We supply teaching kits to a large school-equipment manufacturer, whose contract and board range are renewed every year.
We need a small two-wheel-drive robot car base that pupils build and then fit with their own electronics.

1. Volume: 50,000 a year, supplied as a kit. Pupils finish it with a screwdriver and a soldering iron.
2. Size ready to drive: at most 250 × 180 × 75 mm. Mass without cells: at most 250 g.
3. Payload: 0.5 kg of cells and boards.
4. Supply: 6 V from four AA cells (IEC R6), changed without tools and held when the car is upside down. It needs an on-off switch.
5. Speed: at least 0.5 m/s on a level floor with full payload. It must also climb a 1 in 12 ramp continuously.
6. Each driven wheel delivers 0.08 N·m at stall, and its drive withstands it.
7. It turns on the spot inside a 350 mm circle.
8. Ground clearance between the driven wheels: at least 18 mm. In a straight run into a wall, the body touches before the wheels.
9. A pupil's hand may put 25 N on one driven wheel. Nothing may break or stay bent.
10. Wheels and drive units must swap with the TT-pattern spares in schools: shaft 5.4 mm with two flats 3.7 mm apart; body 23 mm high and 18.8 mm wide; two M3 cross-holes 17.5 mm apart, 20.5 mm behind the axle.
11. Fork sensors, added later from above, must read 20 pulses per wheel turn.
12. A flat top area of 75 × 90 mm stays free for boards on M3 screws. The hole pattern may change at each renewal, with four weeks' notice.
13. Pupils should see the drive and wiring from above.
14. Use is indoors, on dry floors.
15. Motors and switches must be trade types with more than one source.

The maker has machining, presswork, sheet cutting, plastics and rubber moulding, and assembly, with outside suppliers for castings, springs, heat treatment, plating and electrical parts.

# The design

**What the car has to push**

At the limits the car weighs 0.25 + 0.5 = 0.75 kg, or 7.4 N. A 1 in 12 ramp takes 0.6 N. Rolling drag at an assumed 5% takes 0.4 N. With 67 mm wheels, each wheel needs 0.5 N × 0.0335 m = 0.017 N·m continuously. The harder cases are the 0.08 N·m stall and 25 N from a hand on one wheel.

**Turning in 350 mm**

| Choice | Options | Result |
|---|---|---|
| Running gear | Two driven wheels and a caster | Chosen: turns about the axle's middle |
| | Four driven wheels | Two more gearmotors and wheels add about 100 g, the caster saves 27 g: about 310 g or more. Stall current is 4.8 A |
| | Steered axle, 110 mm wheelbase, 40° lock | Outer rear wheel runs on a circle of about 400 mm |
| Third support | Swivelling roller | Chosen |
| | Fixed skid | 2 N × 0.3 friction = 0.6 N, as much as the ramp |
| Cells | On top, behind the axle | Chosen: open to the hand, and they load the caster |
| | Underneath | Only 32 mm is free between motors and caster sweep; that takes two cells laid across, not four side by side |
| Deck | Laser-cut clear PETG, 2 mm | Chosen: a new hole pattern is a new cutting file |
| | The same, 3 mm | About 25 g heavier: 266 g, over the limit |
| | Moulded | Each new pattern means tool work |

**Wheel height sets the levels**

The motor tabs reach 13 mm below the axle. A 67 mm wheel leaves 33.5 − 13 = 20.5 mm of clearance; a 60 mm wheel would leave 17 mm and fail. The gearbox top puts the deck's underside at 33.5 + 11.5 = 45 mm. The caster stands 33 mm high, and 12 mm standoffs bring the deck level.

**Why 48 to 1**

A size 130 motor gives about 2.6 mN·m at stall and 9,600 rpm free. Four plastic stages pass about 65%, so 0.08 N·m needs a ratio of about 47.3. The train is 24/9 × 36/12 × 32/16 × 36/12 = 48. Each spur pair has 48 teeth in all at module 0.5, so two axes 12 mm apart carry all the gears but the motor pinion.

- Speed: 200 rpm × π × 0.067 m = 0.70 m/s free. Level drag takes 0.006 of the 0.08 N·m, leaving about 0.65 m/s.
- Continuous torque: 0.025 N·m available against 0.017 needed.
- Last mesh: 0.08 / 0.009 = 8.9 N on teeth 2.1 mm wide, about 28 MPa with a form factor of 0.3.

Every mesh pairs acetal with nylon, as unlike plastics wear each other less. The output shaft is two acetal mouldings on a 2 mm steel pin. It runs in greased bores of the case at about 1 MPa.

**A hand on the wheel**

The wheel's middle is 18.3 mm outside the near bearing, and the bearings are 17.4 mm apart. The far bearing therefore reacts with 26.3 N. At the output gear's back, 14.2 mm away, only the pin carries the moment: 26.3 × 14.2 / 0.785 mm³ = about 475 MPa. Soft wire would bend, so the pin is hardened to 36 HRC and ground.

**Holding the gearmotors to a thin sheet**

Two PETG tabs clasp each gearbox. Their heads rest on the deck, and two M3 screws clamp the stack, in a tapped steel strip behind the inner tab. The screws run in slots with 0.7 mm of travel each way, because extruded sheet strays by about 0.2 mm. Wheel load presses the gearbox against the deck; the tabs resist its roll and carry it when the car is lifted. The screw heads clear the rim by 0.7 mm.

PETG has a stiffness of only about 2,000 MPa. Between the openings, some 75 mm of the deck's length work across the car. With the full load spread over its width, about 140 N·mm bends the deck over the 30 mm from its middle to each gearbox: 140 × 30 / (2,000 × 50 mm⁴) = 0.042 rad. That lowers the inner tab's edge, 38 mm inside the wheel's middle, by 1.6 mm. Between axle and caster the deck sags by about 1.2 mm.

**A caster that follows**

The 25 mm roller trails by 15 mm. Sixteen 3 mm balls run between pressed races of 8.5 mm radius. With the roller swung forward, 7.4 N centred 30 mm behind the axle puts 7.4 × 30 / 98.5 = 2.3 N on it; 3 N is allowed. The trail exceeds the race radius, so a retainer and shouldered rivet stop the fork tipping.

**Pieces**

| Piece | Material | Process and what it asks |
|---|---|---|
| Deck, tabs | PETG | Laser; flat profiles only |
| Gear case, lid, rim, encoder disc | ABS | Injection moulding; even walls, draft |
| Motor pinion, first gear, output gear, inner shaft | Acetal | Injection moulding; gates off running faces |
| Crown gear, second gear | PA6 | As above |
| Motor strap, cell holder, roller | PP | Injection moulding; roller bore drilled |
| Tyre | Natural rubber | Pressed and cured; stripped off its core |
| Caster plate, fork, retainer | Steel DC01, zinc | Blanked and pierced; plate and fork also pressed |
| Swivel rivet, roller axle | Steel C10C, zinc | Cold-headed; shoulders prevent pinching |
| Output pin | Steel 23MnB4 | Cold-formed, hardened, ground |
| Standoff | Brass | Sawn from hexagon bar, turned, tapped |
| Skid | Acetal | Turned from rod, tapped |
| Nut strips | Steel DC01, zinc | Blanked, drilled, tapped |
| Cell springs | Spring steel, nickel | Wire-formed |

Bought: size 130 motors, KCD11 rocker switch, gear pins, balls, eyelets, crimp lugs, resettable fuse and screws. The M3 screws have nylon locking patches, because PETG bears little preload and liquid lockers can craze it.

**Six volts from cell to wheel**

The red lead runs from the holder to the switch, then a wire goes to each motor. The black lead returns from both. Two stalled motors draw at most 2.4 A; the switch bears 3 A. Leads are 24 AWG, crimped in lugs and riveted cold, so no iron comes near the polypropylene tray. A resettable fuse is crimped into the red lead beside the tray, under a push-on sleeve; the model draws this lead as a plain wire. The pupil solders only at switch and motors, and later puts a motor driver between them.

**Building and servicing**

Gearmotors, caster and holder arrive assembled, and the deck with its skids on. The pupil drops the inner tabs through the deck, adds gearmotors and outer tabs, holds a nut strip behind each inner tab and starts both its screws, then presses the heads down and tightens the screws. Caster, holder and switch follow, then soldering. The wheels push on last, because they cover the motor screws. They pull off by hand again, with an estimated 70 N.

**Check against the brief**

1. Volume: met, every process suits 50,000 a year. Tools: met. Loose M3 nuts would have to be held with a spanner or pliers while the locking patches turn in. One tapped steel strip takes each pair of screws instead: once both are started, it can't turn.
2. Size: met, 222 × 158 × 67 mm with the roller trailing 9 mm past the deck. Mass: met by calculation. The pieces add up to about 236 g, and wires and fuse to about 5 g: 241 g of the 250 allowed, or 246 g in sheet 0.2 mm too thick. That leaves 2 g more for each stronger motor, so the car is to be weighed with them.
3. Payload: met with its centre up to 30 mm behind the axle, where the caster carries 2.3 of its 3 N; open with heavy boards in front, which need the skids. Boards of 0.4 kg in the middle of the free board area, 30 mm ahead of the axle, give 12 kg·mm forward, against 7 from the cells and about 8 from the car itself, so the caster barely stays down and can lift under braking. A skid under each end of the bumper, 62 mm ahead of the axle, then catches the car. It hangs 10 mm above the floor: the foot of the ramp takes (62 − 1.4) / 12 = 5.1 mm of that, and the deck's bend under these boards about 3.4 mm. In sheet 0.2 mm thin the bend is 3.4 / 0.9³ = 4.7 mm, which leaves only 0.2 mm for the tyres to flatten. The skids must be about 2 mm shorter, and the climb with these boards tested.
4. Cells and switch: R6 bays and switch provided. Cells are meant to go in and out by hand, past springy lips or catches; that and the upside-down hold are to be tested.
5. Speed: met by calculation at 6 V, 0.65 m/s. Cells run down to 4.5 V miss it with about 0.47 m/s, as 0.5 takes 4.75 V at the motors: these must be faster, or you must say down to what voltage it counts. Ramp: met, 0.017 of 0.025 N·m.
6. Stall torque: missed on AA cells. A full 6 V at the motors gives 0.08 N·m by calculation, but the cells' own resistance of about 0.9 Ω, in series with two 5 Ω motors in parallel, leaves 6 × 2.5 / 3.4 = 4.4 V, or about 0.06 N·m with both wheels stalled; one stalled alone gets about 0.07. The drive's strength at 0.08 N·m is to be tested. Motors at least as fast, with no more stall current but half as much torque again, about 3.9 mN·m at 6 V, are needed: 0.12 × 4.4 / 6 = 0.088 N·m with both stalled. The fuse and the pupil's motor driver take some of that, so it is to be measured with both in place. One stalled alone then gives about 0.10 N·m, which the test must cover.
7. Turning: met, 282 mm.
8. Clearance: met empty, 20.5 mm; missed under full load in thin sheet. Sheet of 2 mm leaves 20.5 − 1.6 = 18.9 mm by calculation. Sheet 0.2 mm thin sags by 1.6 / 0.9³ = 2.2 mm and leaves 18.3 mm, of which the shaft's play in its bores takes 0.3 and the tabs, which hang from the sheet's top, 0.2: 17.8 mm. The hollow tyres also flatten a little, and PETG creeps under a load left on it, so the tabs' feet must be about 1 mm shorter, and the loaded clearance tested. The skids hang lower, but ahead of the tyres and not between them. Wall: met, the nose is 47.5 mm ahead of the tyres. The bumper is 3 mm narrower than the wheels on each side, so a post can still catch a tyre.
9. Hand load: pressed across the wheel's middle, the pin holds by calculation, with 475 of the 1,000 MPa or so at which it yields. A sideways push of 25 N at the tread bends it with about 870 MPa, and a slanting one with up to 990, so the pin must be harder or thicker. It, the acetal shaft, case, tabs and deck are then to be tested. With the car held by its middle, 25 N upward on a wheel puts 25 × 66 / 50 mm³ = 33 MPa in the deck. Sheet 0.2 mm thin has 41 MPa. PETG yields at about 50 MPa, and the openings' sharp corners raise the stress past that: they must be rounded, and the peak worked out.
10. TT fit: met on all the sizes given.
11. Sensors: 20 slots provided; the fit of the sensors is to be tested.
12. Board area: met until the sensors are fitted, about 84 × 100 mm. After that the crosses leave about 62 × 100 mm, a miss unless boards may stand above the sensors on spacers, which is to be asked of you. New pattern: met by a new cutting file.
13. Visibility: met for the gearmotors and most of the wiring; the gears are hidden in their cases, and the cell holder covers some wires. Showing the gears takes clear cases; whether you want them is still to be settled.
14. Indoor use: met with plated steel and grease, without seals.
15. Sources: met for the switch and the present motors, which are trade types; two sources for the stronger motors are still to be found.

Dangers: a short circuit could draw an estimated 7 A, so the red lead has its fuse at the holder. It holds 1.85 A, just above the 6 / 3.4 = 1.8 A that both stalled motors can draw from the cells, and trips at 3.7 A. Warmth lowers what it holds, so both motors stalled in a warm room can trip it: its size must be chosen again from the maker's curve. Whether a short on half-empty cells trips it is to be tested. Acrylic is brittle in a crash, and its broken edges can cut a pupil. Deck and tabs are therefore of clear PETG, which is tougher.

Weak spots still open: at the worst tolerances the crown mesh has a contact ratio of only 1.05, to be proved at stall. The motor screws stand 5.2 mm past their strips. Anything over 10 mm high on the floor, or 6.6 mm under heavy boards in front, can catch a skid and bend the bumper; we need to know whether the schools have such sills.

The stronger motors and the other changes called for above are not in the model that follows yet. They hold up its release, because without them the car falls short of your brief.

design.py (build123d, millimetres) builds the pieces and their assembly, and ends with product, the parts list, where each made piece names the folder of its shop programs. Its other words: bodies: what moves as one, the first standing still; joins: how the copies of a body hold; joints: a tree, each at 0 in the pose drawn; holds_by: the pair that keeps a setting, or hand, or load; couples: gears, screws, belts and cables; rolls: how it runs on the floor; cables: drawn only; order: each copy with the way it comes from, and how far; show: about six seconds of the product at work; set: formed after fitting; along: threaded on before the wire is fixed; carries: the load of its use; yearly: how many are made in a year; spec: the ratings, loads, sizes and flows of such a product; drives: what moves each axis; tools: tool points with their payload. Part 1 of 2:

FILE: design.py
"""Two-wheel robot car chassis. x runs from the bumper to the caster; the drive axle is at x = 0."""
from math import acos, asin, atan2, cos, degrees, hypot, pi, radians, sin, tan

from build123d import *


UP = (Align.CENTER, Align.CENTER, Align.MIN)
DOWN = (Align.CENTER, Align.CENTER, Align.MAX)
SIDES = (-1, 1)
DRAFT = 1
FINE_DRAFT = 0.6

# Fasteners: M3 pan heads to ISO 7045, countersunk heads to ISO 7046, ST2.2 tapping screws
M3, M3_PITCH, M3_HOLE = 3, 0.5, 3.2
PAN_D, PAN_H = 5.6, 2.4
COLLAR_D, COLLAR_H, COLLAR_HEAD_D, COLLAR_HEAD_H = 7, 0.6, 5.2, 2  # the standoffs' screws have a collar
SUNK_D, SUNK_H, COUNTERSINK_D = 5.5, 1.65, 6.3
NUT_STRIP_W, NUT_STRIP_T, NUT_STRIP_END = 6, 2, 2.4  # a tapped strip takes each pair of screws; the motors' strips end 0.35 under the deck
MOTOR_SCREW_L, HOLDER_SCREW_L, STANDOFF_SCREW_L = 30, 16, 6
CASE_SCREW_D, CASE_SCREW_L, CASE_SCREW_HEAD_D, CASE_SCREW_HEAD_H = 2.2, 13, 4.2, 1.8

# Tyre
TYRE_D, TYRE_W, TYRE_WALL = 67, 26, 1.3
TYRE_SHOULDER_R = 3.5
BEAD_W, BEAD_STRETCH = 2, 1.5  # the beads are moulded 3% smaller than the barrel, and grip it with 0.3 N m
TREAD_COUNT, TREAD_DEPTH = 24, 0.7
CHEVRON_FROM, CHEVRON_TO, CHEVRON_L, CHEVRON_SWEEP = 0.9, 5.6, 5.8, 2.8
SHOULDER_BLOCK_FROM, SHOULDER_BLOCK_TO, SHOULDER_BLOCK_L = 7, 12, 6.2

# Rim
RIM_D, RIM_W, RIM_WALL, LIP_W, LIP_R = 53, 25, 1.1, 1.3, 0.6
BARREL_D = 51
LEDGE_D, LEDGE_Z = 46, 9.6
SPOKES, SPOKE_TIP_W, SPOKE_FLARE, SPOKE_VALLEY_R = 5, 6, 15, 3.5
SPOKE_FACE_Z, SPOKE_BACK_Z, SPOKE_NOSE = 11, 6.5, 1.5
DIMPLE_D, DIMPLE_DEPTH, DIMPLE_R = 1.6, 0.3, 17.5
DISH_D, DISH_FLOOR_D, DISH_FLOOR_Z = 17, 14.5, 7
BUTTON_D, BUTTON_Z = 8.6, 10
HUB_D = 9
RIB_W, RIB_HUB_Z, RIB_RIM_Z = 1, 1, 5

# Output shaft: the TT gearmotor's 5.4 shaft with two flats
SHAFT_D, SHAFT_AF, SHAFT_END, FLAT_START = 5.4, 3.7, 18.5, 10.2
END_DIMPLE_D, END_DIMPLE_DEPTH = 2, 0.1
LAND_GRIP, LAND_L = 0.02, 2  # of the disc's bore, and of a short land that ends the rim's drafted bore and centres the wheel
CRUSH, CRUSH_R = 0.2, 0.2  # two ribs hold the wheel with 55 N, and the land adds 15: their interference across the bore, and their radius
PIN_GRIP, POST_GRIP = 0.04, 0.02  # plain ground steel in bores held to 0.015: it strains acetal by 2%, and the case's post by 1%
LEAD_IN = 0.3

# Encoder disc
DISC_D, DISC_T, DISC_SEAT = 25, 2.5, 15.3  # the inner shaft's flats end in a shoulder that sets the disc in the deck's cross
DISC_SLOTS, DISC_SLOT_FROM, DISC_SLOT_TO, DISC_SLOT_W = 20, 6.8, 11, 1.1

# Gear case: x runs from the output axis to the motor, z along the output shaft and outboard
CASE_H, CASE_W, CASE_WALL, CASE_CORNER_R, CASE_EDGE_R = 23, 18.8, 1.2, 4.5, 0.8
CASE_NOSE, CASE_END, NECK_END = -11.5, 26.5, 39
NECK_D, NECK_W = 22.4, 17.2
LUG_L, LUG_W, LUG_T, LUG_HOLE = 5, 5, 2.6, 2.6
HOOK_X, HOOK_L, HOOK_W, HOOK_H = 31, 4, 4.6, 1.4
MOUNT_X, MOUNT_PITCH = 20.5, 17.5  # the TT gearmotor's mounting holes; the screws clamp through solid bosses
STUD_D, STUD_H = 4, 1.6
CASE_SCREW_X, CASE_SCREW_Y, CASE_SCREW_SEAT = 23.3, 5.4, 6.8
PILOT_D, PILOT_DEPTH, CASE_SCREW_HOLE = 1.8, 7.2, 2.5
BOSS_D, SEAT_BOSS_D, MOUNT_BOSS_D = 4.4, 6, 5
PEG_D, PEG_H, PEG_BOSS_D, FRONT_PEG, REAR_PEG = 1.6, 2, 3.6, (-8.4, 8.4), (24.3, 9.3)
THRUST_D, THRUST_H = 7.6, 0.2
RUN, END_FLOAT, SLIP = 0.2, 0.15, 0.1  # play of running bores, between stacked gears and of seats
GEAR_RUN = 0.1  # of the gears on their ground pins
CASE_FLOOR = CASE_W / 2 - CASE_WALL
THRUST_Z = CASE_FLOOR - THRUST_H

# Gear train, module 0.5: 24/9 x 36/12 x 32/16 x 36/12 = 48 to 1
# Teeth, pins, the caster's race and the output shaft's bores in the case (200 rpm, 1 MPa) are greased; no grease is drawn
MODULE, PRESSURE_ANGLE, TOOTH_THINNING, SHIFT = 0.5, 20, 0.05, 0.3
# The plays part the axes by 0.25 at most and tolerance by 0.1 more; the wheels' long teeth then keep a contact ratio of 1.1
WHEEL_TOOTH, PINION_TOOTH, MOTOR_TOOTH = (1.3, 1.35), (1, 1.55), (0.9, 1.35)  # addendum and dedendum, in modules
Z_MOTOR, Z_CROWN, Z_CROWN_PINION = 9, 24, 12
Z_FIRST, Z_FIRST_PINION, Z_SECOND, Z_SECOND_PINION, Z_OUTPUT = 36, 16, 32, 12, 36
PIN_X = MODULE * (Z_OUTPUT + Z_SECOND_PINION) / 2
PIN_D, GEAR_PIN_L, OUTPUT_PIN_L = 2, 18, 30
PIN_FOOT, PIN_ROOM = -8.5, 0.6  # the gear pin's lower end, and the room over its upper one
GEAR_HUB_D, COLLAR_T = 4.6, 1.2
# No gate lies on a running face. The crown's and the second gear's stand on wide hubs, outside the post or boss that these run on;
# the first gear's stand on its pinion's end, over a groove in the output gear. Each stub has 0.6 of room or more
WIDE_HUB_D, GATES, GATE_D, STUB_ROOM, GROOVE_FROM, GROOVE_TO = 7.8, 3, 0.8, 0.6, 2, 3.7
CROWN_LEVELS = (-6, -4.1, -3, 1.2)  # hub's foot, which the mesh presses on its post, web's back, teeth's root, pinion's top
CROWN_TOOTH_H = 1.15  # the tips reach 0.4 inside the pinion's pitch circle: contact ratio 1.25 with all play taken up, 1.05 with tolerance too
CROWN_TOOTH = ((5.8, 1.06, 0.42), (6.9, 1.68, 0.14))  # radius, width at the root and at the tip, inside and outside
FIRST_LEVELS = (-THRUST_Z + COLLAR_T + 2 * END_FLOAT, -1.1, 0.9, 5.35)  # hub's foot, wheel's back and face, pinion's top
SECOND_LEVELS = (CROWN_LEVELS[3] + STUB_ROOM + END_FLOAT, 3.4, 4.9, THRUST_Z - END_FLOAT)
OUTPUT_LEVELS = (FIRST_LEVELS[3] + END_FLOAT, 7.6, THRUST_Z - END_FLOAT)  # wheel's back and face, thrust collar
PINION_L, PINION_Z = 5, 4.8

# Size 130 motor: the shaft points along +z from the front face
MOTOR_D, MOTOR_AF, CAN_L, CAP_L, CAP_R = 20, 15, 20, 5, 2.5
MOTOR_BOSS_D, MOTOR_BOSS_H, MOTOR_SHAFT_OUT = 6, 1.6, 9
TAIL_D, TAIL_H = 10, 2
CLAW_W, CLAW_DEPTH = 3, 1.2
CAN_WALL, CAP_WALL, BUSH_D, BUSH_L = 0.5, 1, 4.6, 2
MAGNET_BORE, MAGNET_W, MAGNET_L = 13.4, 11, 12
POLES, ROTOR_D, ROTOR_L, ROTOR_Z, ROTOR_HUB_D, POLE_W, SHOE_T, SHOE_W = 3, 12.6, 8, -9, 4, 2, 0.9, 9
COIL_FROM, COIL_TO, COIL_T = 2.1, 4.3, 2
COMMUTATOR_D, COMMUTATOR_L, BRUSH_Z, BRUSH_W, BRUSH_T = 3.6, 5, -22, 2, 0.3
TAG_END, TAG_HOLE = 8.4, 1

# Motor strap
STRAP_W, STRAP_T, STRAP_START, STRAP_RING_D, STRAP_BEND_R, STRAP_WINDOW_L = 10, 0.9, 28, 14.5, 2.5, 5.5
STRAP_STRETCH = 0.3  # it is moulded this much short of its hooks, and pulls the motor home

# Deck
DECK_L, BUMPER_W, WAIST_W, DECK_T = 213, 152, 101, 2
NOSE_X, SHOULDER_X, TAIL_CORNER_X, DECK_CORNER_R, TIP_R = -81, -45.5, 121, 5, 1
BUMPER_BLEND, BUMPER_SIDE = (-72, 50), (-61.5, 67)
ROUND_X, ROUND_D = -51, 19
LONG_SLOT_X, LONG_SLOT_L, SLOT_W = -68.5, 63, 3
SLANT_SLOT = ((-67.5, 38), (-52, 64))
SPARE_HOLES = ((-77.5, 7), (-69, 48), (-62, 60), (-62, 24.5), (-37, 43), (-23, 24.5), (47.5, 46), (119, 45))
CENTRE_HOLE_PITCH = 15
# Skids hang from the spare holes at the bumper's ends, in line with the tyres. Of the gap, the ramp's foot takes 5.1 and the deck's bend 3.4
SKID_HOLE, SKID_D, SKID_GAP, SKID_TAP = SPARE_HOLES[2], 7, 10, 6
WIRE_HOLES, WIRE_HOLE_D = ((32, 14), (63, 38)), 4.5
PORT_L, PORT_W, PORT_PITCH = 8, 4, 8.2
FRONT_PORTS, REAR_PORTS = (-45.5, 33.5), (86.5, 40.5)
CROSS_Y, CROSS_L, CROSS_W, CROSS_BAR = 22.5, 20, 14.5, 6
HOLDER_SLOT_Y, HOLDER_SLOT_L = 19, 10
CUT_PLAY = 0.4  # of the tabs in their seats, for the cut and the extruded sheet's thickness, which strays by 0.2

# Motor tab
TAB_W, TAB_HEAD_W, TAB_HEAD_H, TAB_FOOT, TAB_R = 12, 16, 5.5, 13, 1.5
TAB_SLOT_L = 4.4  # both screws slide 0.7 each way, so the head is pressed down on a deck of any thickness before they clamp

# Caster: z = 0 is the top of its plate, and the roller trails toward +x
CASTER_X, CASTER_HOLES = 113.5, (23, 30)
STANDOFF_L, STANDOFF_AF = 12, 4.7
PLATE_T, PLATE_EAR_R, PLATE_WAIST, PLATE_HOLE = 0.8, 4.4, 0.8, 3.6
PLATE_DISH, PLATE_RING_R = 1.2, 12.4
BALLS, BALL_D, RACE_R, GROOVE_R, RACE_SLOPE, FORK_GROOVE = 16, 3, 8.5, 1.6, 35, 0.9  # the pressed races carry 3 N, and are left soft
FORK_T, FORK_D, FORK_W, FORK_EDGE_R, FORK_WAIST_R = 1, 26, 16.4, 2, 3
FORK_SKIRT_Z, FORK_KNEE_X, FORK_BACK_X, EAR_R, TRAIL = -6.5, -9, 13.5, 4, 15
RETAINER_D, RIVET_HEAD_D, RIVET_HEAD_H = 12, 8.5, 1.2
RIVET_D, TENON_D, AXLE_TENON_D, SWIVEL_PLAY = 5.2, 4, 4, 0.3  # both rivets are set against a shoulder, so neither pinches
AXLE_D, AXLE_HEAD_D, DOME_D, DOME_H = 5, 7.2, 6.4, 1.1
AXLE_HOLLOW_D, AXLE_ROLL_D = 3, 6.2  # the axle's hollow end rolls over with under 3 kN, 150 MPa in its shank
ROLLER_D, ROLLER_W, ROLLER_CROWN, ROLLER_EDGE_R, ROLLER_HUB_D, ROLLER_HUB_W = 25, 13, 0.7, 1.5, 9, 14
ROLLER_RECESS_D, ROLLER_WEB = 18, 3  # the sides are cored out for even walls
FORK_TOP = -PLATE_T - BALL_D + FORK_GROOVE
RETAINER_Z = FORK_TOP - FORK_T - SWIVEL_PLAY - PLATE_T

# Cell holder for four IEC R6 (AA) cells, 14.5 by 50.5 at most
HOLDER_X, HOLDER_L, HOLDER_H, HOLDER_CORNER_R = 69, 58, 15.5, 6
CELL_D, CELL_PITCH, TROUGH_R = 14.5, 15.5, 4
HOLDER_FLOOR, END_WALL, SIDE_WALL = 1.8, 1.6, 1.2
DIVIDER_H, DIVIDER_LOW_L, DIVIDER_END_H, DIVIDER_END_L, DIVIDER_KNEE_R = 8.8, 28, 12.5, 8, 6
CELL_LIP_WRAP = 35  # degrees that the side walls curl over the outer cells: they leave 13.4 open, and spring aside
NOTCH_L, NOTCH_FLARE, NOTCH_Z, SLIT_W = 16, 15, 7.5, 1.8
CATCH_FROM, CATCH_W, CATCH_REACH, CATCH_Z, CATCH_LAND = 0.4, 2.6, 1.7, 12, 0.5  # it stands 0.6 over an inner cell's plus pip, 5.5 across at most
LEAD_WAY, LEAD_ARCH_W, LEAD_ARCH_Z = 1.8, 3, 4  # the black lead runs along the front wall's foot, under the dividers that tie this wall
LEAD_HOLE_D, RED_HOLE_Z, BLACK_HOLE_Z = 1.4, 5, 2.7
END_SLOT_W, END_SLOT_H, END_SLOT_AT = 1.2, 5.5, (1.3, 7)
SMALL_HOLE_D, SMALL_HOLE_Y, SMALL_HOLE_PITCH = 1.5, 18.7, 8
EYELET_D, EYELET_BORE, EYELET_HEAD_D, EYELET_HEAD_H, EYELET_GRIP, EYELET_SEAT_D = 3, 2.4, 4.5, 0.5, 1.8, 6
WIRE_D, EYE_R, EYE_WRAP, LINK_SLANT, LINK_BEND_R = 0.6, 1.85, 290, 45, 2
COIL_R, COIL_STEP, COIL_PITCH, COIL_HALF_TURNS = 4, 0.15, 3, 6
LUG_SHEET, BARREL_FROM, BARREL_TO, CRIMP_D, PLUS_LUG_TURN, MINUS_LUG_TURN = 0.3, 4.6, 7.2, 1.7, 150, 135
HOLDER_W = 3 * CELL_PITCH + CELL_D + RUN + 2 * SIDE_WALL
CELL_Z = HOLDER_FLOOR + CELL_D / 2
CELL_Y = [(1.5 - k) * CELL_PITCH for k in range(4)]
BAY_END = HOLDER_L / 2 - END_WALL
HOLDER_SCREW_PITCH = CELL_Y[0] - CELL_Y[3]
# What each eyelet clamps to the front (-1) or rear (1) wall at a cell: the eyes of three links, the end spring on the minus lug, the plus lug
CLAMPED = {(1, 1): WIRE_D, (-1, 2): WIRE_D, (1, 3): WIRE_D, (-1, 3): WIRE_D + LUG_SHEET, (-1, 0): LUG_SHEET}

# KCD11 rocker switch, for a panel cut-out of 13.6 by 9
SWITCH_X, SWITCH_CUTOUT = 28.7, (13.6, 9)
BEZEL_L, BEZEL_W, BEZEL_H, SWITCH_DEPTH, BARB = 15, 10.5, 1.4, 8.5, 0.4
ROCKER_L, ROCKER_W, ROCKER_THROW, ROCKER_PIVOT_D = 10.4, 6.6, 24, 1.6
TERMINAL_PITCH, TERMINAL_L, TERMINAL_W, TERMINAL_T = 5, 6, 3.2, 0.5
LEAD_D = 1.3

GEARBOX_Y = 39
AXLE_Z = TYRE_D / 2
DECK_Z = AXLE_Z + CASE_H / 2
DECK_TOP = DECK_Z + DECK_T
CASTER_Z = DECK_Z - STANDOFF_L
ROLLER_Z = ROLLER_D / 2 - CASTER_Z
WHEEL_Z = 27
HUB_END = FLAT_START - WHEEL_Z
STALL_TORQUE = 0.08  # N m at each wheel
WHEEL_TURN = {-1: 66, 1: 20}
SWIVEL_TURN = -108


def polar(radius, angle):
    return radius * cos(radians(angle)), radius * sin(radians(angle))


def slope(angle):
    return tan(radians(angle))


def section(points, radii=0):
    """A closed outline in the XZ plane; radii rounds its corners, one for each point."""
    with BuildSketch(Plane.XZ) as outline:
        with BuildLine():
            Polyline(*points, close=True)
        make_face()
        for point, radius in zip(points, radii or ()):
            if radius:
                fillet(outline.vertices().sort_by_distance((*point, 0))[0], radius)
    return outline.sketch


def two_flats(diameter, across, z=0):
    """A circle with two flats that face along y."""
    with BuildSketch(Plane.XY.offset(z)) as outline:
        Circle(diameter / 2)
        Rectangle(2 * diameter, across, mode=Mode.INTERSECT)
    return outline.sketch


def discs(diameter, places, z=0):
    with BuildSketch(Plane.XY.offset(z)) as outline:
        with Locations(*places):
            Circle(diameter / 2)
    return outline.sketch


def bore(diameter, start, end):
    """A hole along z, with a lead-in at its start."""
    r, way = diameter / 2, 1 if end > start else -1
    with BuildPart() as hole:
        revolve(section([(0, start), (r + LEAD_IN, start), (r, start + way * LEAD_IN), (r, end), (0, end)]), Axis.Z)
    return hole.part


def crush_ribs(start, end):
    """A rib along each flat of a bore for the output shaft"""
    with BuildPart() as ribs:
        extrude(discs(2 * CRUSH_R, mirrored([(0, (SHAFT_AF - CRUSH) / 2 + CRUSH_R)]), start), end - start)
    return ribs.part


def mirrored(points):
    return [(x, side * y) for x, y in points for side in SIDES]


# Deck and tabs

def deck_outline():
    waist, (blend_x, blend_y), (side_x, side_y) = WAIST_W / 2, BUMPER_BLEND, BUMPER_SIDE
    tip = BUMPER_W / 2 + TIP_R / 3  # the corner before it is rounded
    with BuildSketch() as outline:
        with BuildLine():
            ThreePointArc((blend_x, -blend_y), (NOSE_X, 0), BUMPER_BLEND)
            ThreePointArc((TAIL_CORNER_X, -waist), (NOSE_X + DECK_L, 0), (TAIL_CORNER_X, waist))
            for s in SIDES:
                ThreePointArc((blend_x, s * blend_y), (side_x, s * side_y), (SHOULDER_X, s * tip))
                Polyline((SHOULDER_X, s * tip), (SHOULDER_X, s * waist), (TAIL_CORNER_X, s * waist))
        make_face()
        fillet(outline.vertices().group_by(Axis.X)[-1], DECK_CORNER_R)
        fillet(outline.vertices().filter_by(lambda v: abs(v.Y) > tip - 1), TIP_R)
        fillet(outline.vertices().filter_by(lambda v: abs(v.X - SHOULDER_X) + abs(abs(v.Y) - waist) < 0.1), TIP_R)
        # Notches for the outer tabs
        with Locations(*mirrored([(MOUNT_X, GEARBOX_Y + CASE_W / 2 + DECK_T)])):
            Rectangle(TAB_W + CUT_PLAY, 2 * DECK_T + CUT_PLAY, mode=Mode.SUBTRACT)
    return outline.sketch


CASTER_SCREWS = [(s * CASTER_HOLES[0] / 2, t * CASTER_HOLES[1] / 2) for s in SIDES for t in SIDES]


def make_deck():
    with BuildPart() as deck:
        extrude(deck_outline(), DECK_T)
        with BuildSketch():
            # Bumper slots and the round opening
            with Locations((LONG_SLOT_X, 0)):
                SlotCenterToCenter(LONG_SLOT_L, SLOT_W, rotation=90)
            for s in SIDES:
                a, b = (Vector(x, s * y) for x, y in SLANT_SLOT)
                SlotCenterPoint((a + b) / 2, b, SLOT_W)
            with Locations((ROUND_X, 0)):
                Circle(ROUND_D / 2)
            # Screw holes and wire holes
            with Locations(*mirrored(SPARE_HOLES), *[(CASTER_X + x, y) for x, y in CASTER_SCREWS]):
                Circle(M3_HOLE / 2)
            with GridLocations(CENTRE_HOLE_PITCH, 0, 3, 1):
                Circle(M3_HOLE / 2)
            with Locations(*mirrored(WIRE_HOLES)):
                Circle(WIRE_HOLE_D / 2)
            # Accessory ports
            with Locations(*mirrored([FRONT_PORTS])), GridLocations(0, PORT_PITCH, 1, 3):
                Rectangle(PORT_L, PORT_W)
            with Locations(*mirrored([REAR_PORTS])), GridLocations(PORT_PITCH, 0, 3, 1):
                Rectangle(PORT_W, PORT_L)
            # Crosses for the encoder discs and their fork sensors
            with Locations(*mirrored([(0, CROSS_Y)])):
                Rectangle(CROSS_L, CROSS_BAR)
                Rectangle(CROSS_BAR, CROSS_W)
            # Seats of the inner tabs, the switch and the holder's screws
            with Locations(*mirrored([(MOUNT_X, GEARBOX_Y - (CASE_W + DECK_T) / 2)])):
                Rectangle(TAB_W + CUT_PLAY, DECK_T + CUT_PLAY)
            with Locations((SWITCH_X, 0)):
                Rectangle(*SWITCH_CUTOUT)
            with Locations(*mirrored([(HOLDER_X, HOLDER_SLOT_Y)])):
                SlotCenterToCenter(HOLDER_SLOT_L, M3_HOLE, rotation=90)
        extrude(amount=DECK_T, mode=Mode.SUBTRACT)
    return deck.part


def make_tab():
    """The origin lies between the two screws; the head rests on the deck."""
    shoulder = DECK_TOP - AXLE_Z
    with BuildPart() as tab:
        with BuildSketch() as outline:
            with Locations((0, -TAB_FOOT)):
                Rectangle(TAB_W, TAB_FOOT + shoulder, align=UP[1:])
            with Locations((0, shoulder)):
                Rectangle(TAB_HEAD_W, TAB_HEAD_H, align=UP[1:])
            rows = outline.vertices().group_by(Axis.Y)
            fillet(rows[0] + rows[-1], TAB_R)
            with GridLocations(0, MOUNT_PITCH, 1, 2):
                SlotOverall(TAB_SLOT_L, M3_HOLE, rotation=90, mode=Mode.SUBTRACT)
        extrude(amount=DECK_T)
    return tab.part


# Wheel: z runs along the axle and outboard, from the middle of the tyre

def tyre_section(inset, foot):
    """The tyre's outline, with a spherical crown, at a depth under its tread; it is filled down to the radius foot."""
    top, side = TYRE_D / 2 - inset, TYRE_W / 2 - max(0, inset - TREAD_DEPTH)
    with BuildSketch(Plane.XZ) as outline:
        with BuildLine():
            spread = degrees(asin(side / top))
            crown = CenterArc((0, 0), top, -spread, 2 * spread)
            Polyline(crown @ 1, (foot, side), (foot, -side), crown @ 0)
        make_face()
        fillet(outline.vertices().group_by(Axis.X)[-1], TYRE_SHOULDER_R - inset)
    return outline.sketch


def tread_blocks():
    """One pitch of the tread: two chevron blocks between two shoulder blocks."""
    with BuildPart() as blocks:
        with BuildSketch(Plane.YZ.offset(RIM_D / 2)):
            for s in SIDES:
                near, far = -CHEVRON_L / 2, CHEVRON_SWEEP - CHEVRON_L / 2
                corners = [(near, s * CHEVRON_FROM), (near + CHEVRON_L, s * CHEVRON_FROM), (far + CHEVRON_L, s * CHEVRON_TO), (far, s * CHEVRON_TO)]
                Polygon(*corners[::s], align=None)
                with Locations((0, s * (SHOULDER_BLOCK_FROM + SHOULDER_BLOCK_TO) / 2)):
                    Rectangle(SHOULDER_BLOCK_L, SHOULDER_BLOCK_TO - SHOULDER_BLOCK_FROM)
        extrude(amount=TYRE_D)
        revolve(tyre_section(0, RIM_D / 2).rotate(Axis.Z, -45), Axis.Z, 90, mode=Mode.INTERSECT)
        revolve(tyre_section(TREAD_DEPTH + TYRE_WALL / 2, 0).rotate(Axis.Z, -45), Axis.Z, 90, mode=Mode.SUBTRACT)
    return blocks.part


def tyre_hollow():
    """The room inside the tyre, open between its beads"""
    bead = RIM_W / 2 - LIP_W - BEAD_W
    with BuildPart() as hollow:
        revolve(tyre_section(TREAD_DEPTH + TYRE_WALL, RIM_D / 2 + TYRE_WALL), Axis.Z)
        Cylinder(RIM_D / 2 + TYRE_WALL, 2 * bead)
    return hollow.part


def make_tyre():
    seat = RIM_W / 2 - LIP_W
    with BuildPart() as tyre:
        revolve(tyre_section(TREAD_DEPTH, (BARREL_D - BEAD_STRETCH) / 2), Axis.Z)
        # Rebates for the rim's lips
        for s in SIDES:
            extrude(discs(RIM_D, [(0, 0)], s * seat), s * TYRE_W, mode=Mode.SUBTRACT)
        with PolarLocations(0, TREAD_COUNT):
            add(tread_blocks())
        add(tyre_hollow(), mode=Mode.SUBTRACT)
    return tyre.part


def star(inset, z):
    """The five spokes in outline; their tips run into the barrel."""
    reach, pitch = RIM_D / 2, 360 / SPOKES
    root = SPOKE_TIP_W / 2 - inset / cos(radians(SPOKE_FLARE)) + LEDGE_D / 2 * slope(SPOKE_FLARE)
    valley = root / (slope(pitch / 2) + slope(SPOKE_FLARE))
    tip = root - reach * slope(SPOKE_FLARE)
    spoke = [Vector(reach, -tip), Vector(reach, tip), Vector(valley, valley * slope(pitch / 2))]
    with BuildSketch(Plane.XY.offset(z)) as outline:
        Polygon(*[p.rotate(Axis.Z, k * pitch) for k in range(SPOKES) for p in spoke], align=None)
        fillet(outline.vertices().filter_by(lambda v: hypot(v.X, v.Y) < LEDGE_D / 2), SPOKE_VALLEY_R + inset)
    return outline.sketch


def spider(inset):
    """The spokes as a solid, or with an inset the pocket behind them."""
    face, edge = SPOKE_FACE_Z - inset, LEDGE_D / 2
    ends = [(edge - inset, face - SPOKE_NOSE), (edge - inset, SPOKE_BACK_Z)] if inset else [(edge + RIM_WALL, LEDGE_Z - RIM_WALL), (edge + RIM_WALL, SPOKE_BACK_Z)]
    with BuildPart() as spokes:
        extrude(star(inset, SPOKE_BACK_Z), SPOKE_FACE_Z - SPOKE_BACK_Z + 1, taper=DRAFT)
        revolve(section([(0, SPOKE_BACK_Z), (0, face), (edge - SPOKE_NOSE - inset, face), *ends]), Axis.Z, mode=Mode.INTERSECT)
    return spokes.part


def make_rim():
    half, lip, barrel = RIM_W / 2, RIM_D / 2, BARREL_D / 2
    inside, lean = barrel - RIM_WALL, slope(FINE_DRAFT)
    dish_back = DISH_FLOOR_Z - RIM_WALL
    with BuildPart() as rim:
        # Barrel with a lip at each end and a ledge behind the outer one
        revolve(section([(lip, half), (lip, half - LIP_W), (barrel, half - LIP_W), (barrel, LIP_W - half), (lip, LIP_W - half), (lip, -half),
                         (inside + lean * half, -half), (inside - lean * SPOKE_BACK_Z, SPOKE_BACK_Z), (LEDGE_D / 2, SPOKE_BACK_Z),
                         (LEDGE_D / 2 + 0.1, LEDGE_Z), (inside - 0.3, LEDGE_Z), (inside, half)],
                        [LIP_R, 0, 0, 0, 0, LIP_R, LIP_R, 0, 0, 0, 0, LIP_R]), Axis.Z)
        add(spider(0))
        add(spider(RIM_WALL), mode=Mode.SUBTRACT)
        # Dish, hub and a rib behind each spoke
        revolve(section([(0, SPOKE_FACE_Z - RIM_WALL / 2), (DISH_D / 2 + RIM_WALL, SPOKE_FACE_Z - RIM_WALL / 2), (DISH_FLOOR_D / 2 + RIM_WALL, dish_back),
                         (HUB_D / 2 + lean * (dish_back - HUB_END), dish_back), (HUB_D / 2, HUB_END), (0, HUB_END)]), Axis.Z)
        with PolarLocations(0, SPOKES):
            add(rim_rib())
        revolve(section([(0, BUTTON_Z), (BUTTON_D / 2, BUTTON_Z), (BUTTON_D / 2 + 0.2, DISH_FLOOR_Z), (DISH_FLOOR_D / 2, DISH_FLOOR_Z),
                         (DISH_D / 2, SPOKE_FACE_Z), (DISH_D / 2, half), (0, half)], [0, 1, 0, 1, 0, 0, 0]), Axis.Z, mode=Mode.SUBTRACT)
        with Locations((0, 0, SPOKE_FACE_Z)), PolarLocations(DIMPLE_R, SPOKES):
            Cylinder(DIMPLE_D / 2, DIMPLE_DEPTH, align=DOWN, mode=Mode.SUBTRACT)
        # The shaft's flats drive the bore, and two ribs hold it on; beyond them it tapers on as a core hole
        grip = SHAFT_END - WHEEL_Z
        land = two_flats(SHAFT_D - LAND_GRIP, SHAFT_AF - LAND_GRIP, grip - LAND_L)
        extrude(land, LAND_L, mode=Mode.SUBTRACT)
        extrude(land, HUB_END + LAND_L - grip, taper=-FINE_DRAFT, mode=Mode.SUBTRACT)
        add(crush_ribs(HUB_END, grip))
        extrude(two_flats(SHAFT_D - CRUSH, SHAFT_AF - CRUSH, grip), BUTTON_Z - RIM_WALL - grip, taper=DRAFT, mode=Mode.SUBTRACT)
        extrude(two_flats(SHAFT_D + 2 * LEAD_IN, SHAFT_AF + 2 * LEAD_IN, HUB_END), 2 * LEAD_IN, taper=45, mode=Mode.SUBTRACT)
    return rim.part


def rim_rib():
    top, reach = SPOKE_FACE_Z - RIM_WALL / 2, BARREL_D / 2 - RIM_WALL / 2
    root = RIB_W / 2 + (top - RIB_HUB_Z) * slope(FINE_DRAFT)
    with BuildPart() as rib:
        with BuildSketch(Plane.YZ):
            Polygon((-RIB_W / 2, RIB_HUB_Z), (RIB_W / 2, RIB_HUB_Z), (root, top), (-root, top), align=None)
        extrude(amount=reach)
        extrude(section([(HUB_D / 2 - 1, RIB_HUB_Z), (DISH_D / 2, RIB_HUB_Z), (reach, RIB_RIM_Z), (reach, LEDGE_Z - RIM_WALL),
                         (LEDGE_D / 2 - SPOKE_NOSE - RIM_WALL, top), (HUB_D / 2 - 1, top)]), RIB_W, both=True, mode=Mode.INTERSECT)
    return rib.part


def make_disc():
    with BuildPart() as disc:
        with BuildSketch():
            Circle(DISC_D / 2)
            with PolarLocations((DISC_SLOT_FROM + DISC_SLOT_TO) / 2, DISC_SLOTS):
                Rectangle(DISC_SLOT_TO - DISC_SLOT_FROM, DISC_SLOT_W, mode=Mode.SUBTRACT)
        extrude(amount=DISC_T)
        extrude(two_flats(SHAFT_D - LAND_GRIP, SHAFT_AF - LAND_GRIP), DISC_T, mode=Mode.SUBTRACT)
        add(crush_ribs(0, DISC_T))
        extrude(two_flats(SHAFT_D + 2 * LEAD_IN, SHAFT_AF + 2 * LEAD_IN, DISC_T), -2 * LEAD_IN, taper=45, mode=Mode.SUBTRACT)
    return disc.part


# Gear case

MOUNT_HOLES = mirrored([(MOUNT_X, MOUNT_PITCH / 2)])
CASE_SCREWS = mirrored([(CASE_SCREW_X, CASE_SCREW_Y)])
PEGS = mirrored([FRONT_PEG, REAR_PEG])


def case_block(inset):
    """One half of the gear chamber, from the seam up: its outside, or with an inset its room."""
    with BuildPart() as block:
        with BuildSketch() as outline:
            with Locations(((CASE_NOSE + CASE_END) / 2, 0)):
                Rectangle(CASE_END - CASE_NOSE - 2 * inset, CASE_H - 2 * inset)
            fillet(outline.vertices().group_by(Axis.X)[0], CASE_CORNER_R - inset)
        extrude(amount=CASE_W / 2 - inset, taper=FINE_DRAFT)
        fillet(block.faces().sort_by(Axis.Z)[-1].edges().sort_by(Axis.X)[:-1], CASE_WALL / 3 if inset else CASE_EDGE_R)
    return block.part


def along_motor(diameter, across, x):
    """A two-flat section about the motor's axis."""
    return Plane.YZ.offset(x) * two_flats(diameter, across)


def motor_seat():
    """The motor's room in the neck; its front wall leans by the draft."""
    front = CASE_END - MOTOR_AF / 2 * slope(FINE_DRAFT)
    with BuildPart() as seat:
        extrude(along_motor(MOTOR_D + RUN, MOTOR_AF + RUN, front - 1), CAN_L)
        extrude(section([(front, 0), (front + CAN_L, 0), (front + CAN_L, MOTOR_AF), (2 * CASE_END - front, MOTOR_AF)]), MOTOR_D, both=True, mode=Mode.INTERSECT)
    return seat.part


def mount_holes():
    with BuildPart() as holes:
        extrude(discs(M3_HOLE + SLIP, MOUNT_HOLES), CASE_W / 2, taper=FINE_DRAFT)
    return holes.part


def case_half():
    """What both halves share, from the seam at z = 0 up."""
    with BuildPart() as half:
        # Neck round the motor, with a hook for the strap
        extrude(along_motor(NECK_D, NECK_W, CASE_END - CASE_WALL), NECK_END - CASE_END + CASE_WALL)
        extrude(section([(0, 0), (NECK_END, 0), (NECK_END - CASE_W * slope(DRAFT), CASE_W), (0, CASE_W)]), CASE_H, both=True, mode=Mode.INTERSECT)
        foot, top = NECK_W / 2, NECK_W / 2 + HOOK_H
        extrude(section([(HOOK_X, foot), (HOOK_X + HOOK_L, foot), (HOOK_X + 1, top), (HOOK_X, top)]), HOOK_W / 2, both=True)
        add(case_block(0))
        # Nose lug
        with Locations((CASE_NOSE - LUG_L, 0)):
            Box(LUG_L + CASE_WALL / 2, LUG_W, LUG_T / 2, align=(Align.MIN, Align.CENTER, Align.MIN))
        extrude(discs(LUG_HOLE, [(CASE_NOSE - LUG_L / 2, 0)]), LUG_T, mode=Mode.SUBTRACT)
        add(case_block(CASE_WALL), mode=Mode.SUBTRACT)
        # Bosses of the pegs and screws, and the thrust face round the output shaft
        for diameter, places in ((PEG_BOSS_D, mirrored([FRONT_PEG])), (MOUNT_BOSS_D, MOUNT_HOLES), (BOSS_D, CASE_SCREWS)):
            extrude(discs(diameter, places), CASE_FLOOR, taper=-FINE_DRAFT)
        corner_x, corner_y = CASE_END - CASE_WALL / 2, (CASE_H - CASE_WALL) / 2
        for s in SIDES:
            with BuildSketch():
                Polygon(*[(CASE_SCREW_X, s * CASE_SCREW_Y), (corner_x, s * CASE_SCREW_Y), (corner_x, s * corner_y), (MOUNT_X, s * corner_y), (MOUNT_X, s * MOUNT_PITCH / 2)][::s], align=None)
            extrude(amount=CASE_FLOOR, taper=-FINE_DRAFT)
        extrude(discs(THRUST_D, [(0, 0)], THRUST_Z), THRUST_H)
        # Motor seats, shaft bearing and mounting holes
        add(motor_seat(), mode=Mode.SUBTRACT)
        with Locations((CASE_END, 0)):
            Cylinder((MOTOR_BOSS_D + SLIP) / 2, 2 * MOTOR_BOSS_H, rotation=(0, 90, 0), mode=Mode.SUBTRACT)
        add(bore(SHAFT_D + RUN, THRUST_Z, CASE_W), mode=Mode.SUBTRACT)
        add(mount_holes(), mode=Mode.SUBTRACT)
    return half.part


def make_gear_case():
    """The inboard half, which takes the gears first."""
    post_top = CROWN_LEVELS[0] - SLIP / 2
    with BuildPart() as case:
        add(case_half().rotate(Axis.X, 180))
        # Post that the gear pin is pressed in, pegs and screw pilots
        extrude(discs(GEAR_HUB_D, [(PIN_X, 0)], post_top), -CASE_FLOOR - post_top, taper=-DRAFT)
        with Locations((PIN_X, 0)):
            add(bore(PIN_D - POST_GRIP, post_top, PIN_FOOT), mode=Mode.SUBTRACT)
        extrude(discs(PEG_D, PEGS), PEG_H, taper=2 * DRAFT)
        extrude(discs(PILOT_D, CASE_SCREWS), -PILOT_DEPTH, taper=FINE_DRAFT, mode=Mode.SUBTRACT)
    return case.part


def make_case_lid():
    """The outboard half, with the locating stud and the sunk screw seats."""
    seat_back = CASE_SCREW_SEAT - CASE_WALL
    with BuildPart() as lid:
        add(case_half())
        extrude(discs(STUD_D, [(PIN_X, 0)], CASE_W / 2), STUD_H, taper=DRAFT)
        fillet(lid.edges().group_by(Axis.Z)[-1], LEAD_IN)
        extrude(discs(SEAT_BOSS_D, CASE_SCREWS, seat_back), CASE_FLOOR - seat_back, taper=-FINE_DRAFT)
        extrude(discs(CASE_SCREW_HEAD_D + RUN, CASE_SCREWS, CASE_SCREW_SEAT), CASE_W, mode=Mode.SUBTRACT)
        extrude(discs(CASE_SCREW_HOLE, CASE_SCREWS), CASE_SCREW_SEAT, taper=FINE_DRAFT, mode=Mode.SUBTRACT)
        add(mount_holes(), mode=Mode.SUBTRACT)
        # Socket of the gear pin and holes for the pegs
        extrude(discs(GEAR_HUB_D, [(PIN_X, 0)], THRUST_Z), THRUST_H)
        with Locations((PIN_X, 0)):
            add(bore(PIN_D + SLIP, THRUST_Z, PIN_FOOT + GEAR_PIN_L + PIN_ROOM), mode=Mode.SUBTRACT)
        extrude(discs(PEG_D + 1.5 * SLIP, PEGS), seat_back, taper=FINE_DRAFT, mode=Mode.SUBTRACT)
    return lid.part


STRAP_BACK = CASE_END + CAN_L + CAP_L
STRAP_WINDOW_X = HOOK_X + STRAP_STRETCH + STRAP_WINDOW_L / 2


def strap_section(out):
    """The room between the strap's legs, or out from it the strap's outside."""
    back = STRAP_BACK + out
    mouth, bend = (NECK_W / 2 + out + (NECK_END - x) * slope(DRAFT) for x in (STRAP_START, back))
    return section([(STRAP_START, -mouth), (back, -bend), (back, bend), (STRAP_START, mouth)], [0, STRAP_BEND_R + out, STRAP_BEND_R + out, 0])


def make_strap():
    with BuildPart() as strap:
        with BuildSketch(Plane.YZ.offset(STRAP_START)):
            Rectangle(STRAP_W, 2 * NECK_W)
            Circle(STRAP_RING_D / 2)
        extrude(amount=STRAP_BACK + 2 * STRAP_T - STRAP_START, taper=FINE_DRAFT)
        extrude(strap_section(STRAP_T), STRAP_RING_D, both=True, mode=Mode.INTERSECT)
        extrude(strap_section(0), STRAP_RING_D, both=True, mode=Mode.SUBTRACT)
        # A ring round the motor's tail, and a window on each hook
        with Locations((STRAP_BACK, 0)):
            Cylinder((TAIL_D + RUN) / 2, 4 * STRAP_T, rotation=(0, 90, 0), mode=Mode.SUBTRACT)
        with Locations((STRAP_WINDOW_X, 0)):
            Box(STRAP_WINDOW_L, HOOK_W + 2 * RUN, 2 * NECK_W, mode=Mode.SUBTRACT)
    return strap.part


# Gears: each lies at its height in the case, with a tooth on +x

def gear_outline(teeth, shift, z, tooth):
    """Involute teeth, each flank an arc through three points of the involute."""
    pitch, alpha, (addendum, dedendum) = MODULE * teeth / 2, radians(PRESSURE_ANGLE), tooth
    base, tip, root = pitch * cos(alpha), pitch + MODULE * (addendum + shift), pitch - MODULE * (dedendum - shift)
    thickness = MODULE * (pi / 2 + 2 * shift * tan(alpha)) - TOOTH_THINNING

    def half_angle(radius):
        roll = acos(min(1, base / radius))
        return degrees(thickness / (2 * pitch) + tan(alpha) - alpha - tan(roll) + roll)

    start = max(base, root)
    flank = [(r, half_angle(r)) for r in (start, (start + tip) / 2, tip)]
    with BuildSketch(Plane.XY.offset(z)) as outline:
        with BuildLine():
            for k in range(teeth):
                at, foot = k * 360 / teeth, flank[0][1]
                for s in SIDES:
                    ThreePointArc(*[polar(r, at + s * a) for r, a in flank])
                    if start > root:
                        Line(polar(root, at + s * foot), polar(start, at + s * foot))
                Line(*[polar(tip, at + s * flank[2][1]) for s in SIDES])
                Line(polar(root, at + foot), polar(root, at + 360 / teeth - foot))
        make_face()
    return outline.sketch


def make_motor_pinion():
    """Its closed end stops on the motor's shaft, and takes a central gate: the hub has no weld line."""
    with BuildPart() as pinion:
        extrude(gear_outline(Z_MOTOR, SHIFT, 0, MOTOR_TOOTH), PINION_L)
        add(bore(PIN_D - PIN_GRIP, 0, MOTOR_SHAFT_OUT - PINION_Z), mode=Mode.SUBTRACT)
    return pinion.part


def crown_tooth(root):
    """A face gear's tooth: its flanks flatten toward the outside."""
    with BuildPart() as tooth:
        for radius, foot, tip in CROWN_TOOTH:
            with BuildSketch(Plane.YZ.offset(radius)):
                Polygon((-foot / 2, root), (foot / 2, root), (tip / 2, root + CROWN_TOOTH_H), (-tip / 2, root + CROWN_TOOTH_H), align=None)
        loft(ruled=True)
    return tooth.part


def make_crown_gear():
    foot, back, root, top = CROWN_LEVELS
    with BuildPart() as gear:
        extrude(discs(WIDE_HUB_D, [(0, 0)], foot), back - foot, taper=-DRAFT)
        extrude(discs(2 * CROWN_TOOTH[1][0] + RUN, [(0, 0)], back), root - back)
        with PolarLocations(0, Z_CROWN):
            add(crown_tooth(root))
        extrude(gear_outline(Z_CROWN_PINION, SHIFT, root, PINION_TOOTH), top - root)
        extrude(discs(GEAR_HUB_D, [(0, 0)], top), STUB_ROOM, taper=DRAFT)
        add(bore(PIN_D + GEAR_RUN, foot, top + STUB_ROOM), mode=Mode.SUBTRACT)
    return gear.part


def compound_gear(levels, hub, wheel, wheel_shift, pinion, pinion_shift):
    foot, back, face, top = levels
    with BuildPart() as gear:
        extrude(discs(hub, [(0, 0)], foot), back - foot, taper=-DRAFT)
        extrude(gear_outline(wheel, wheel_shift, back, WHEEL_TOOTH), face - back)
        extrude(gear_outline(pinion, pinion_shift, face, PINION_TOOTH), top - face)
        add(bore(PIN_D + GEAR_RUN, foot, top), mode=Mode.SUBTRACT)
    return gear.part


def make_first_gear():
    return compound_gear(FIRST_LEVELS, GEAR_HUB_D, Z_FIRST, -SHIFT, Z_FIRST_PINION, 0)


def make_second_gear():
    return compound_gear(SECOND_LEVELS, WIDE_HUB_D, Z_SECOND, 0, Z_SECOND_PINION, SHIFT)


def shaft_end(start, shoulder):
    """Thrust collar, journal, and flats from the shoulder on; the gate is in the middle of the end, so no weld line runs along the bore."""
    collar = OUTPUT_LEVELS[2]
    with BuildPart() as shaft:
        extrude(discs(THRUST_D, [(0, 0)], start), collar - start)
        extrude(discs(SHAFT_D, [(0, 0)], collar), shoulder - collar)
        extrude(two_flats(SHAFT_D, SHAFT_AF, shoulder), SHAFT_END - shoulder)
        chamfer(shaft.faces().sort_by(Axis.Z)[-1].edges(), LEAD_IN)
        extrude(discs(END_DIMPLE_D, [(0, 0)], SHAFT_END), -END_DIMPLE_DEPTH, mode=Mode.SUBTRACT)
    return shaft.part


def make_output_gear():
    back, face, _ = OUTPUT_LEVELS
    with BuildPart() as gear:
        extrude(gear_outline(Z_OUTPUT, -SHIFT, back, WHEEL_TOOTH), face - back)
        add(shaft_end(face, FLAT_START))
        floor, lean = back + STUB_ROOM, STUB_ROOM * slope(10 * DRAFT)
        revolve(section([(GROOVE_FROM, back), (GROOVE_TO, back), (GROOVE_TO - lean, floor), (GROOVE_FROM + lean, floor)]), Axis.Z, mode=Mode.SUBTRACT)
        add(bore(PIN_D - PIN_GRIP, back, OUTPUT_PIN_L / 2), mode=Mode.SUBTRACT)
    return gear.part


def make_inner_shaft():
    start = OUTPUT_LEVELS[2] - COLLAR_T
    with BuildPart() as shaft:
        add(shaft_end(start, DISC_SEAT))
        add(bore(PIN_D - PIN_GRIP, start, OUTPUT_PIN_L / 2), mode=Mode.SUBTRACT)
    return shaft.part


def pin(length):
    with BuildPart() as dowel:
        Cylinder(PIN_D / 2, length, align=UP)
        chamfer(dowel.edges().filter_by(GeomType.CIRCLE), PIN_D / 10)
    return dowel.part


def make_gear_pin():
    return pin(GEAR_PIN_L)


def make_output_pin():
    """It joins the two halves of the output shaft, and drives only the encoder disc. It is hardened and ground: 25 N on the wheel bends it with 480 MPa."""
    return pin(OUTPUT_PIN_L)


# The bought motor; the clip between its magnets and its thrust washers are left off

def make_motor_can():
    with BuildPart() as can:
        extrude(two_flats(MOTOR_D, MOTOR_AF), -CAN_L)
        fillet(can.faces().sort_by(Axis.Z)[-1].edges(), 2 * CAN_WALL)
        extrude(two_flats(MOTOR_D - 2 * CAN_WALL, MOTOR_AF - 2 * CAN_WALL, -2 * CAN_WALL), -CAN_L, mode=Mode.SUBTRACT)
        Cylinder(MOTOR_BOSS_D / 2, MOTOR_BOSS_H, align=UP)
        extrude(discs(BUSH_D, [(0, 0)], MOTOR_BOSS_H - CAN_WALL), -CAN_L, mode=Mode.SUBTRACT)
        Cylinder(PIN_D * 0.75, CAN_L, mode=Mode.SUBTRACT)
        # Two claws hold the end cap
        with Locations((0, 0, -CAN_L)), PolarLocations(MOTOR_D / 2 - CLAW_DEPTH / 2 - RUN, 2):
            Box(CLAW_DEPTH, CLAW_W - 2 * RUN, CAP_L - CAP_R - CAP_WALL, align=DOWN)
    return can.part


def make_motor_bush():
    with BuildPart() as bush:
        with BuildSketch(Plane.XY.offset(MOTOR_BOSS_H - CAN_WALL)):
            Circle(BUSH_D / 2)
            Circle((PIN_D + SLIP / 2) / 2, mode=Mode.SUBTRACT)
        extrude(amount=-BUSH_L)
    return bush.part


def make_motor_magnet():
    with BuildPart() as magnet:
        with BuildSketch(Plane.XY.offset(ROTOR_Z)):
            Circle(MOTOR_D / 2 - CAN_WALL)
            Circle(MAGNET_BORE / 2, mode=Mode.SUBTRACT)
            Rectangle(MOTOR_D, MAGNET_W, align=(Align.MIN, Align.CENTER), mode=Mode.INTERSECT)
        extrude(amount=MAGNET_L / 2, both=True)
    return magnet.part


def make_motor_brush():
    """A leaf on the commutator that leaves the cap as a solder tag."""
    leaf, top = COMMUTATOR_D / 2, MOTOR_AF / 2
    with BuildPart() as brush:
        with BuildSketch():
            Polygon((leaf, -leaf), (leaf + BRUSH_T, -leaf), (leaf + BRUSH_T, top), (TAG_END, top), (TAG_END, top + BRUSH_T), (leaf, top + BRUSH_T), align=None)
        extrude(amount=BRUSH_W / 2, both=True)
        with Locations((TAG_END - TAG_HOLE, top)):
            Cylinder(TAG_HOLE / 2, 4 * BRUSH_T, rotation=(90, 0, 0), mode=Mode.SUBTRACT)
    return brush.part


BRUSH_PLACES = [Location((0, 0, BRUSH_Z), (0, turn, 0)) for turn in (0, 180)]


def make_motor_cap():
    back = -CAN_L - CAP_L
    with BuildPart() as cap:
        extrude(two_flats(MOTOR_D, MOTOR_AF, -CAN_L), -CAP_L)
        fillet(cap.faces().sort_by(Axis.Z)[0].edges(), CAP_R)
        extrude(discs(TAIL_D, [(0, 0)], back), -TAIL_H)
        fillet(cap.faces().sort_by(Axis.Z)[0].edges(), CAP_WALL / 2)
        extrude(two_flats(MOTOR_D - 2 * CAP_R, MOTOR_AF - 4 * CAP_WALL, -CAN_L), CAP_WALL - CAP_L, mode=Mode.SUBTRACT)
        Cylinder((PIN_D + SLIP / 2) / 2, 4 * CAN_L, mode=Mode.SUBTRACT)
        with Locations((0, 0, -CAN_L)), PolarLocations(MOTOR_D / 2, 2):
            Box(2 * (CLAW_DEPTH + RUN), CLAW_W, CAP_L, align=DOWN, mode=Mode.SUBTRACT)
        with Locations(*BRUSH_PLACES):
            add(make_motor_brush(), mode=Mode.SUBTRACT)
    return cap.part


def make_motor_rotor():
    """Shaft and three-pole lamination stack."""
    with BuildPart() as rotor:
        with BuildSketch(Plane.XY.offset(ROTOR_Z)):
            with PolarLocations(0, POLES):
                Polygon((0, 0), (ROTOR_D / 2, -SHOE_W), (ROTOR_D / 2, SHOE_W), align=None)
            Circle(ROTOR_D / 2, mode=Mode.INTERSECT)
            Circle(ROTOR_D / 2 - SHOE_T, mode=Mode.SUBTRACT)
            Circle(ROTOR_HUB_D / 2)
            with PolarLocations(0, POLES):
                Rectangle((ROTOR_D - SHOE_T) / 2, POLE_W, align=(Align.MIN, Align.CENTER))
        extrude(amount=ROTOR_L / 2, both=True)
        extrude(discs(PIN_D, [(0, 0)], MOTOR_SHAFT_OUT), -MOTOR_SHAFT_OUT - CAN_L - CAP_L - TAIL_H)
    return rotor.part


def make_motor_coil():
    with BuildPart() as coil:
        with BuildSketch(Plane.YZ.offset(COIL_FROM)):
            with Locations((0, ROTOR_Z)):
                RectangleRounded(POLE_W + 2 * COIL_T, ROTOR_L + 2 * COIL_T, COIL_T)
                Rectangle(POLE_W, ROTOR_L, mode=Mode.SUBTRACT)
        extrude(amount=COIL_TO - COIL_FROM)
    return coil.part


def make_motor_commutator():
    with BuildPart() as commutator:
        with BuildSketch(Plane.XY.offset(CAP_WALL + SLIP - CAN_L - CAP_L)):
            Circle(COMMUTATOR_D / 2)
            Circle(PIN_D / 2, mode=Mode.SUBTRACT)
            with PolarLocations(COMMUTATOR_D / 2, POLES):
                Rectangle(2 * BRUSH_T, BRUSH_T, mode=Mode.SUBTRACT)
        extrude(amount=COMMUTATOR_L)
    return commutator.part


# Caster

def sheet_section(top, radii, thickness):
    """The section of a pressed sheet under its top line."""
    with BuildSketch(Plane.XZ) as outline:
        with BuildLine():
            FilletPolyline(*top, radius=radii)
            offset(amount=thickness, side=Side.RIGHT)
        make_face()
    return outline.sketch


def race_run(depth, radius):
    """Half the width and the depth of the vee that a race's round bottom lies in."""
    vee = depth + radius * (1 / cos(radians(RACE_SLOPE)) - 1)
    return vee / slope(RACE_SLOPE), vee


def plate_form(reach):
    """The plate's pressed rings: dish, ball race and outer bead."""
    run, vee = race_run(PLATE_DISH, GROOVE_R + PLATE_T)
    low = -PLATE_DISH
    top = [(0, low), (RACE_R - run, low), (RACE_R, low + vee), (RACE_R + run, low), (PLATE_RING_R, low), (PLATE_RING_R + PLATE_DISH / slope(RACE_SLOPE), 0), (reach, 0)]
    with BuildPart() as form:
        revolve(sheet_section(top, [PLATE_T, GROOVE_R + PLATE_T, PLATE_T, PLATE_T, 2 * PLATE_T], PLATE_T), Axis.Z)
    return form.part

def plate_outline():
    x, y = CASTER_HOLES[0] / 2, CASTER_HOLES[1] / 2
    with BuildSketch() as outline:
        with BuildLine():
            for s in SIDES:
                ThreePointArc((s * (x + PLATE_EAR_R), -y), (s * (x + PLATE_EAR_R - PLATE_WAIST), 0), (s * (x + PLATE_EAR_R), y))
                ThreePointArc((-x, s * (y + PLATE_EAR_R)), (0, s * (y + PLATE_EAR_R - PLATE_WAIST)), (x, s * (y + PLATE_EAR_R)))
                for t in SIDES:
                    RadiusArc((s * (x + PLATE_EAR_R), t * y), (s * x, t * (y + PLATE_EAR_R)), -s * t * PLATE_EAR_R)
        make_face()
    return outline.sketch


def make_caster_plate():
    with BuildPart() as plate:
        add(plate_form(max(CASTER_HOLES)))
        extrude(plate_outline(), BALL_D, both=True, mode=Mode.INTERSECT)
        extrude(discs(PLATE_HOLE, CASTER_SCREWS), BALL_D, both=True, mode=Mode.SUBTRACT)
        extrude(discs(TENON_D + SLIP, [(0, 0)]), BALL_D, both=True, mode=Mode.SUBTRACT)
    return plate.part


def fork_block(inset, depth):
    """A round crown with a narrow tail: the fork's outside, or with an inset its room."""
    with BuildPart() as block:
        with BuildSketch(Plane.XY.offset(FORK_TOP - inset)) as outline:
            Circle(FORK_D / 2 - inset)
            Rectangle(2 * TRAIL - inset, FORK_W - 2 * inset, align=(Align.MIN, Align.CENTER))
            fillet(outline.vertices().filter_by(lambda v: 0 < v.X < FORK_D / 2), FORK_WAIST_R + inset)
        extrude(amount=-depth)
        fillet(block.faces().sort_by(Axis.Z)[-1].edges().sort_by(Axis.X)[:-1], FORK_EDGE_R - inset)
    return block.part


CROWN_FLAT_R = FORK_D / 2 - FORK_EDGE_R - SLIP / 2


def fork_form():
    """The drawn cup with its ball race, before it is trimmed."""
    run, vee = race_run(FORK_GROOVE, GROOVE_R)
    top = [(0, FORK_TOP), (RACE_R - run, FORK_TOP), (RACE_R, FORK_TOP - vee), (RACE_R + run, FORK_TOP), (CROWN_FLAT_R, FORK_TOP)]
    with BuildPart() as form:
        add(fork_block(0, CASTER_Z))
        add(fork_block(FORK_T, CASTER_Z), mode=Mode.SUBTRACT)
        Cylinder(CROWN_FLAT_R, 2 * (FORK_T + BALL_D - FORK_TOP), mode=Mode.SUBTRACT)
        revolve(sheet_section(top, [1.8 * FORK_T, GROOVE_R, 1.8 * FORK_T], FORK_T), Axis.Z)
    return form.part


def ear_tangent(point, side):
    """Where a line from the point touches the ear round the axle."""
    dx, dz = point[0] - TRAIL, point[1] - ROLLER_Z
    x, z = polar(EAR_R, degrees(atan2(dz, dx) + side * acos(EAR_R / hypot(dx, dz))))
    return TRAIL + x, ROLLER_Z + z


AXLE_HOLES = {1: AXLE_D + RUN, -1: AXLE_TENON_D + RUN}


def make_caster_fork():
    front, back = (FORK_KNEE_X, FORK_SKIRT_Z), (FORK_BACK_X, FORK_TOP - FORK_EDGE_R - FORK_T)
    with BuildPart() as fork:
        add(fork_form())
        with BuildSketch(Plane.XZ):
            with BuildLine():
                Polyline(ear_tangent(front, 1), front, (-FORK_D, FORK_SKIRT_Z), (-FORK_D, 0), (FORK_BACK_X, 0), back, ear_tangent(back, -1))
                ThreePointArc(ear_tangent(front, 1), (TRAIL, ROLLER_Z - EAR_R), ear_tangent(back, -1))
            make_face()
        extrude(amount=FORK_D, both=True, mode=Mode.INTERSECT)
        for side, hole in AXLE_HOLES.items():
            with Locations((TRAIL, side * FORK_W / 2, ROLLER_Z)):
                Cylinder(hole / 2, 4 * FORK_T, rotation=(90, 0, 0), mode=Mode.SUBTRACT)
        extrude(discs(RIVET_D + RUN, [(0, 0)]), -2 * BALL_D, mode=Mode.SUBTRACT)
    return fork.part


def make_retainer():
    with BuildPart() as washer:
        with BuildSketch():
            Circle(RETAINER_D / 2)
            Circle((RIVET_D + SLIP) / 2, mode=Mode.SUBTRACT)
        extrude(amount=PLATE_T)
    return washer.part


def dome(diameter, z, way):
    """The (r, z) corners of a rivet's low head, from the face that bears to the axis."""
    return [(diameter / 2, z), (diameter / 2, z + way * DOME_H * 0.4), (diameter / 3, z + way * DOME_H), (0, z + way * DOME_H)]


SHOULDER_Z = -PLATE_DISH - PLATE_T
RIVET_SHANK = [(0, RETAINER_Z - RIVET_HEAD_H), (RIVET_HEAD_D / 2 - LEAD_IN, RETAINER_Z - RIVET_HEAD_H), (RIVET_HEAD_D / 2, RETAINER_Z - RIVET_HEAD_H + LEAD_IN),
               (RIVET_HEAD_D / 2, RETAINER_Z), (RIVET_D / 2, RETAINER_Z), (RIVET_D / 2, SHOULDER_Z), (TENON_D / 2, SHOULDER_Z), (TENON_D / 2, -PLATE_DISH)]
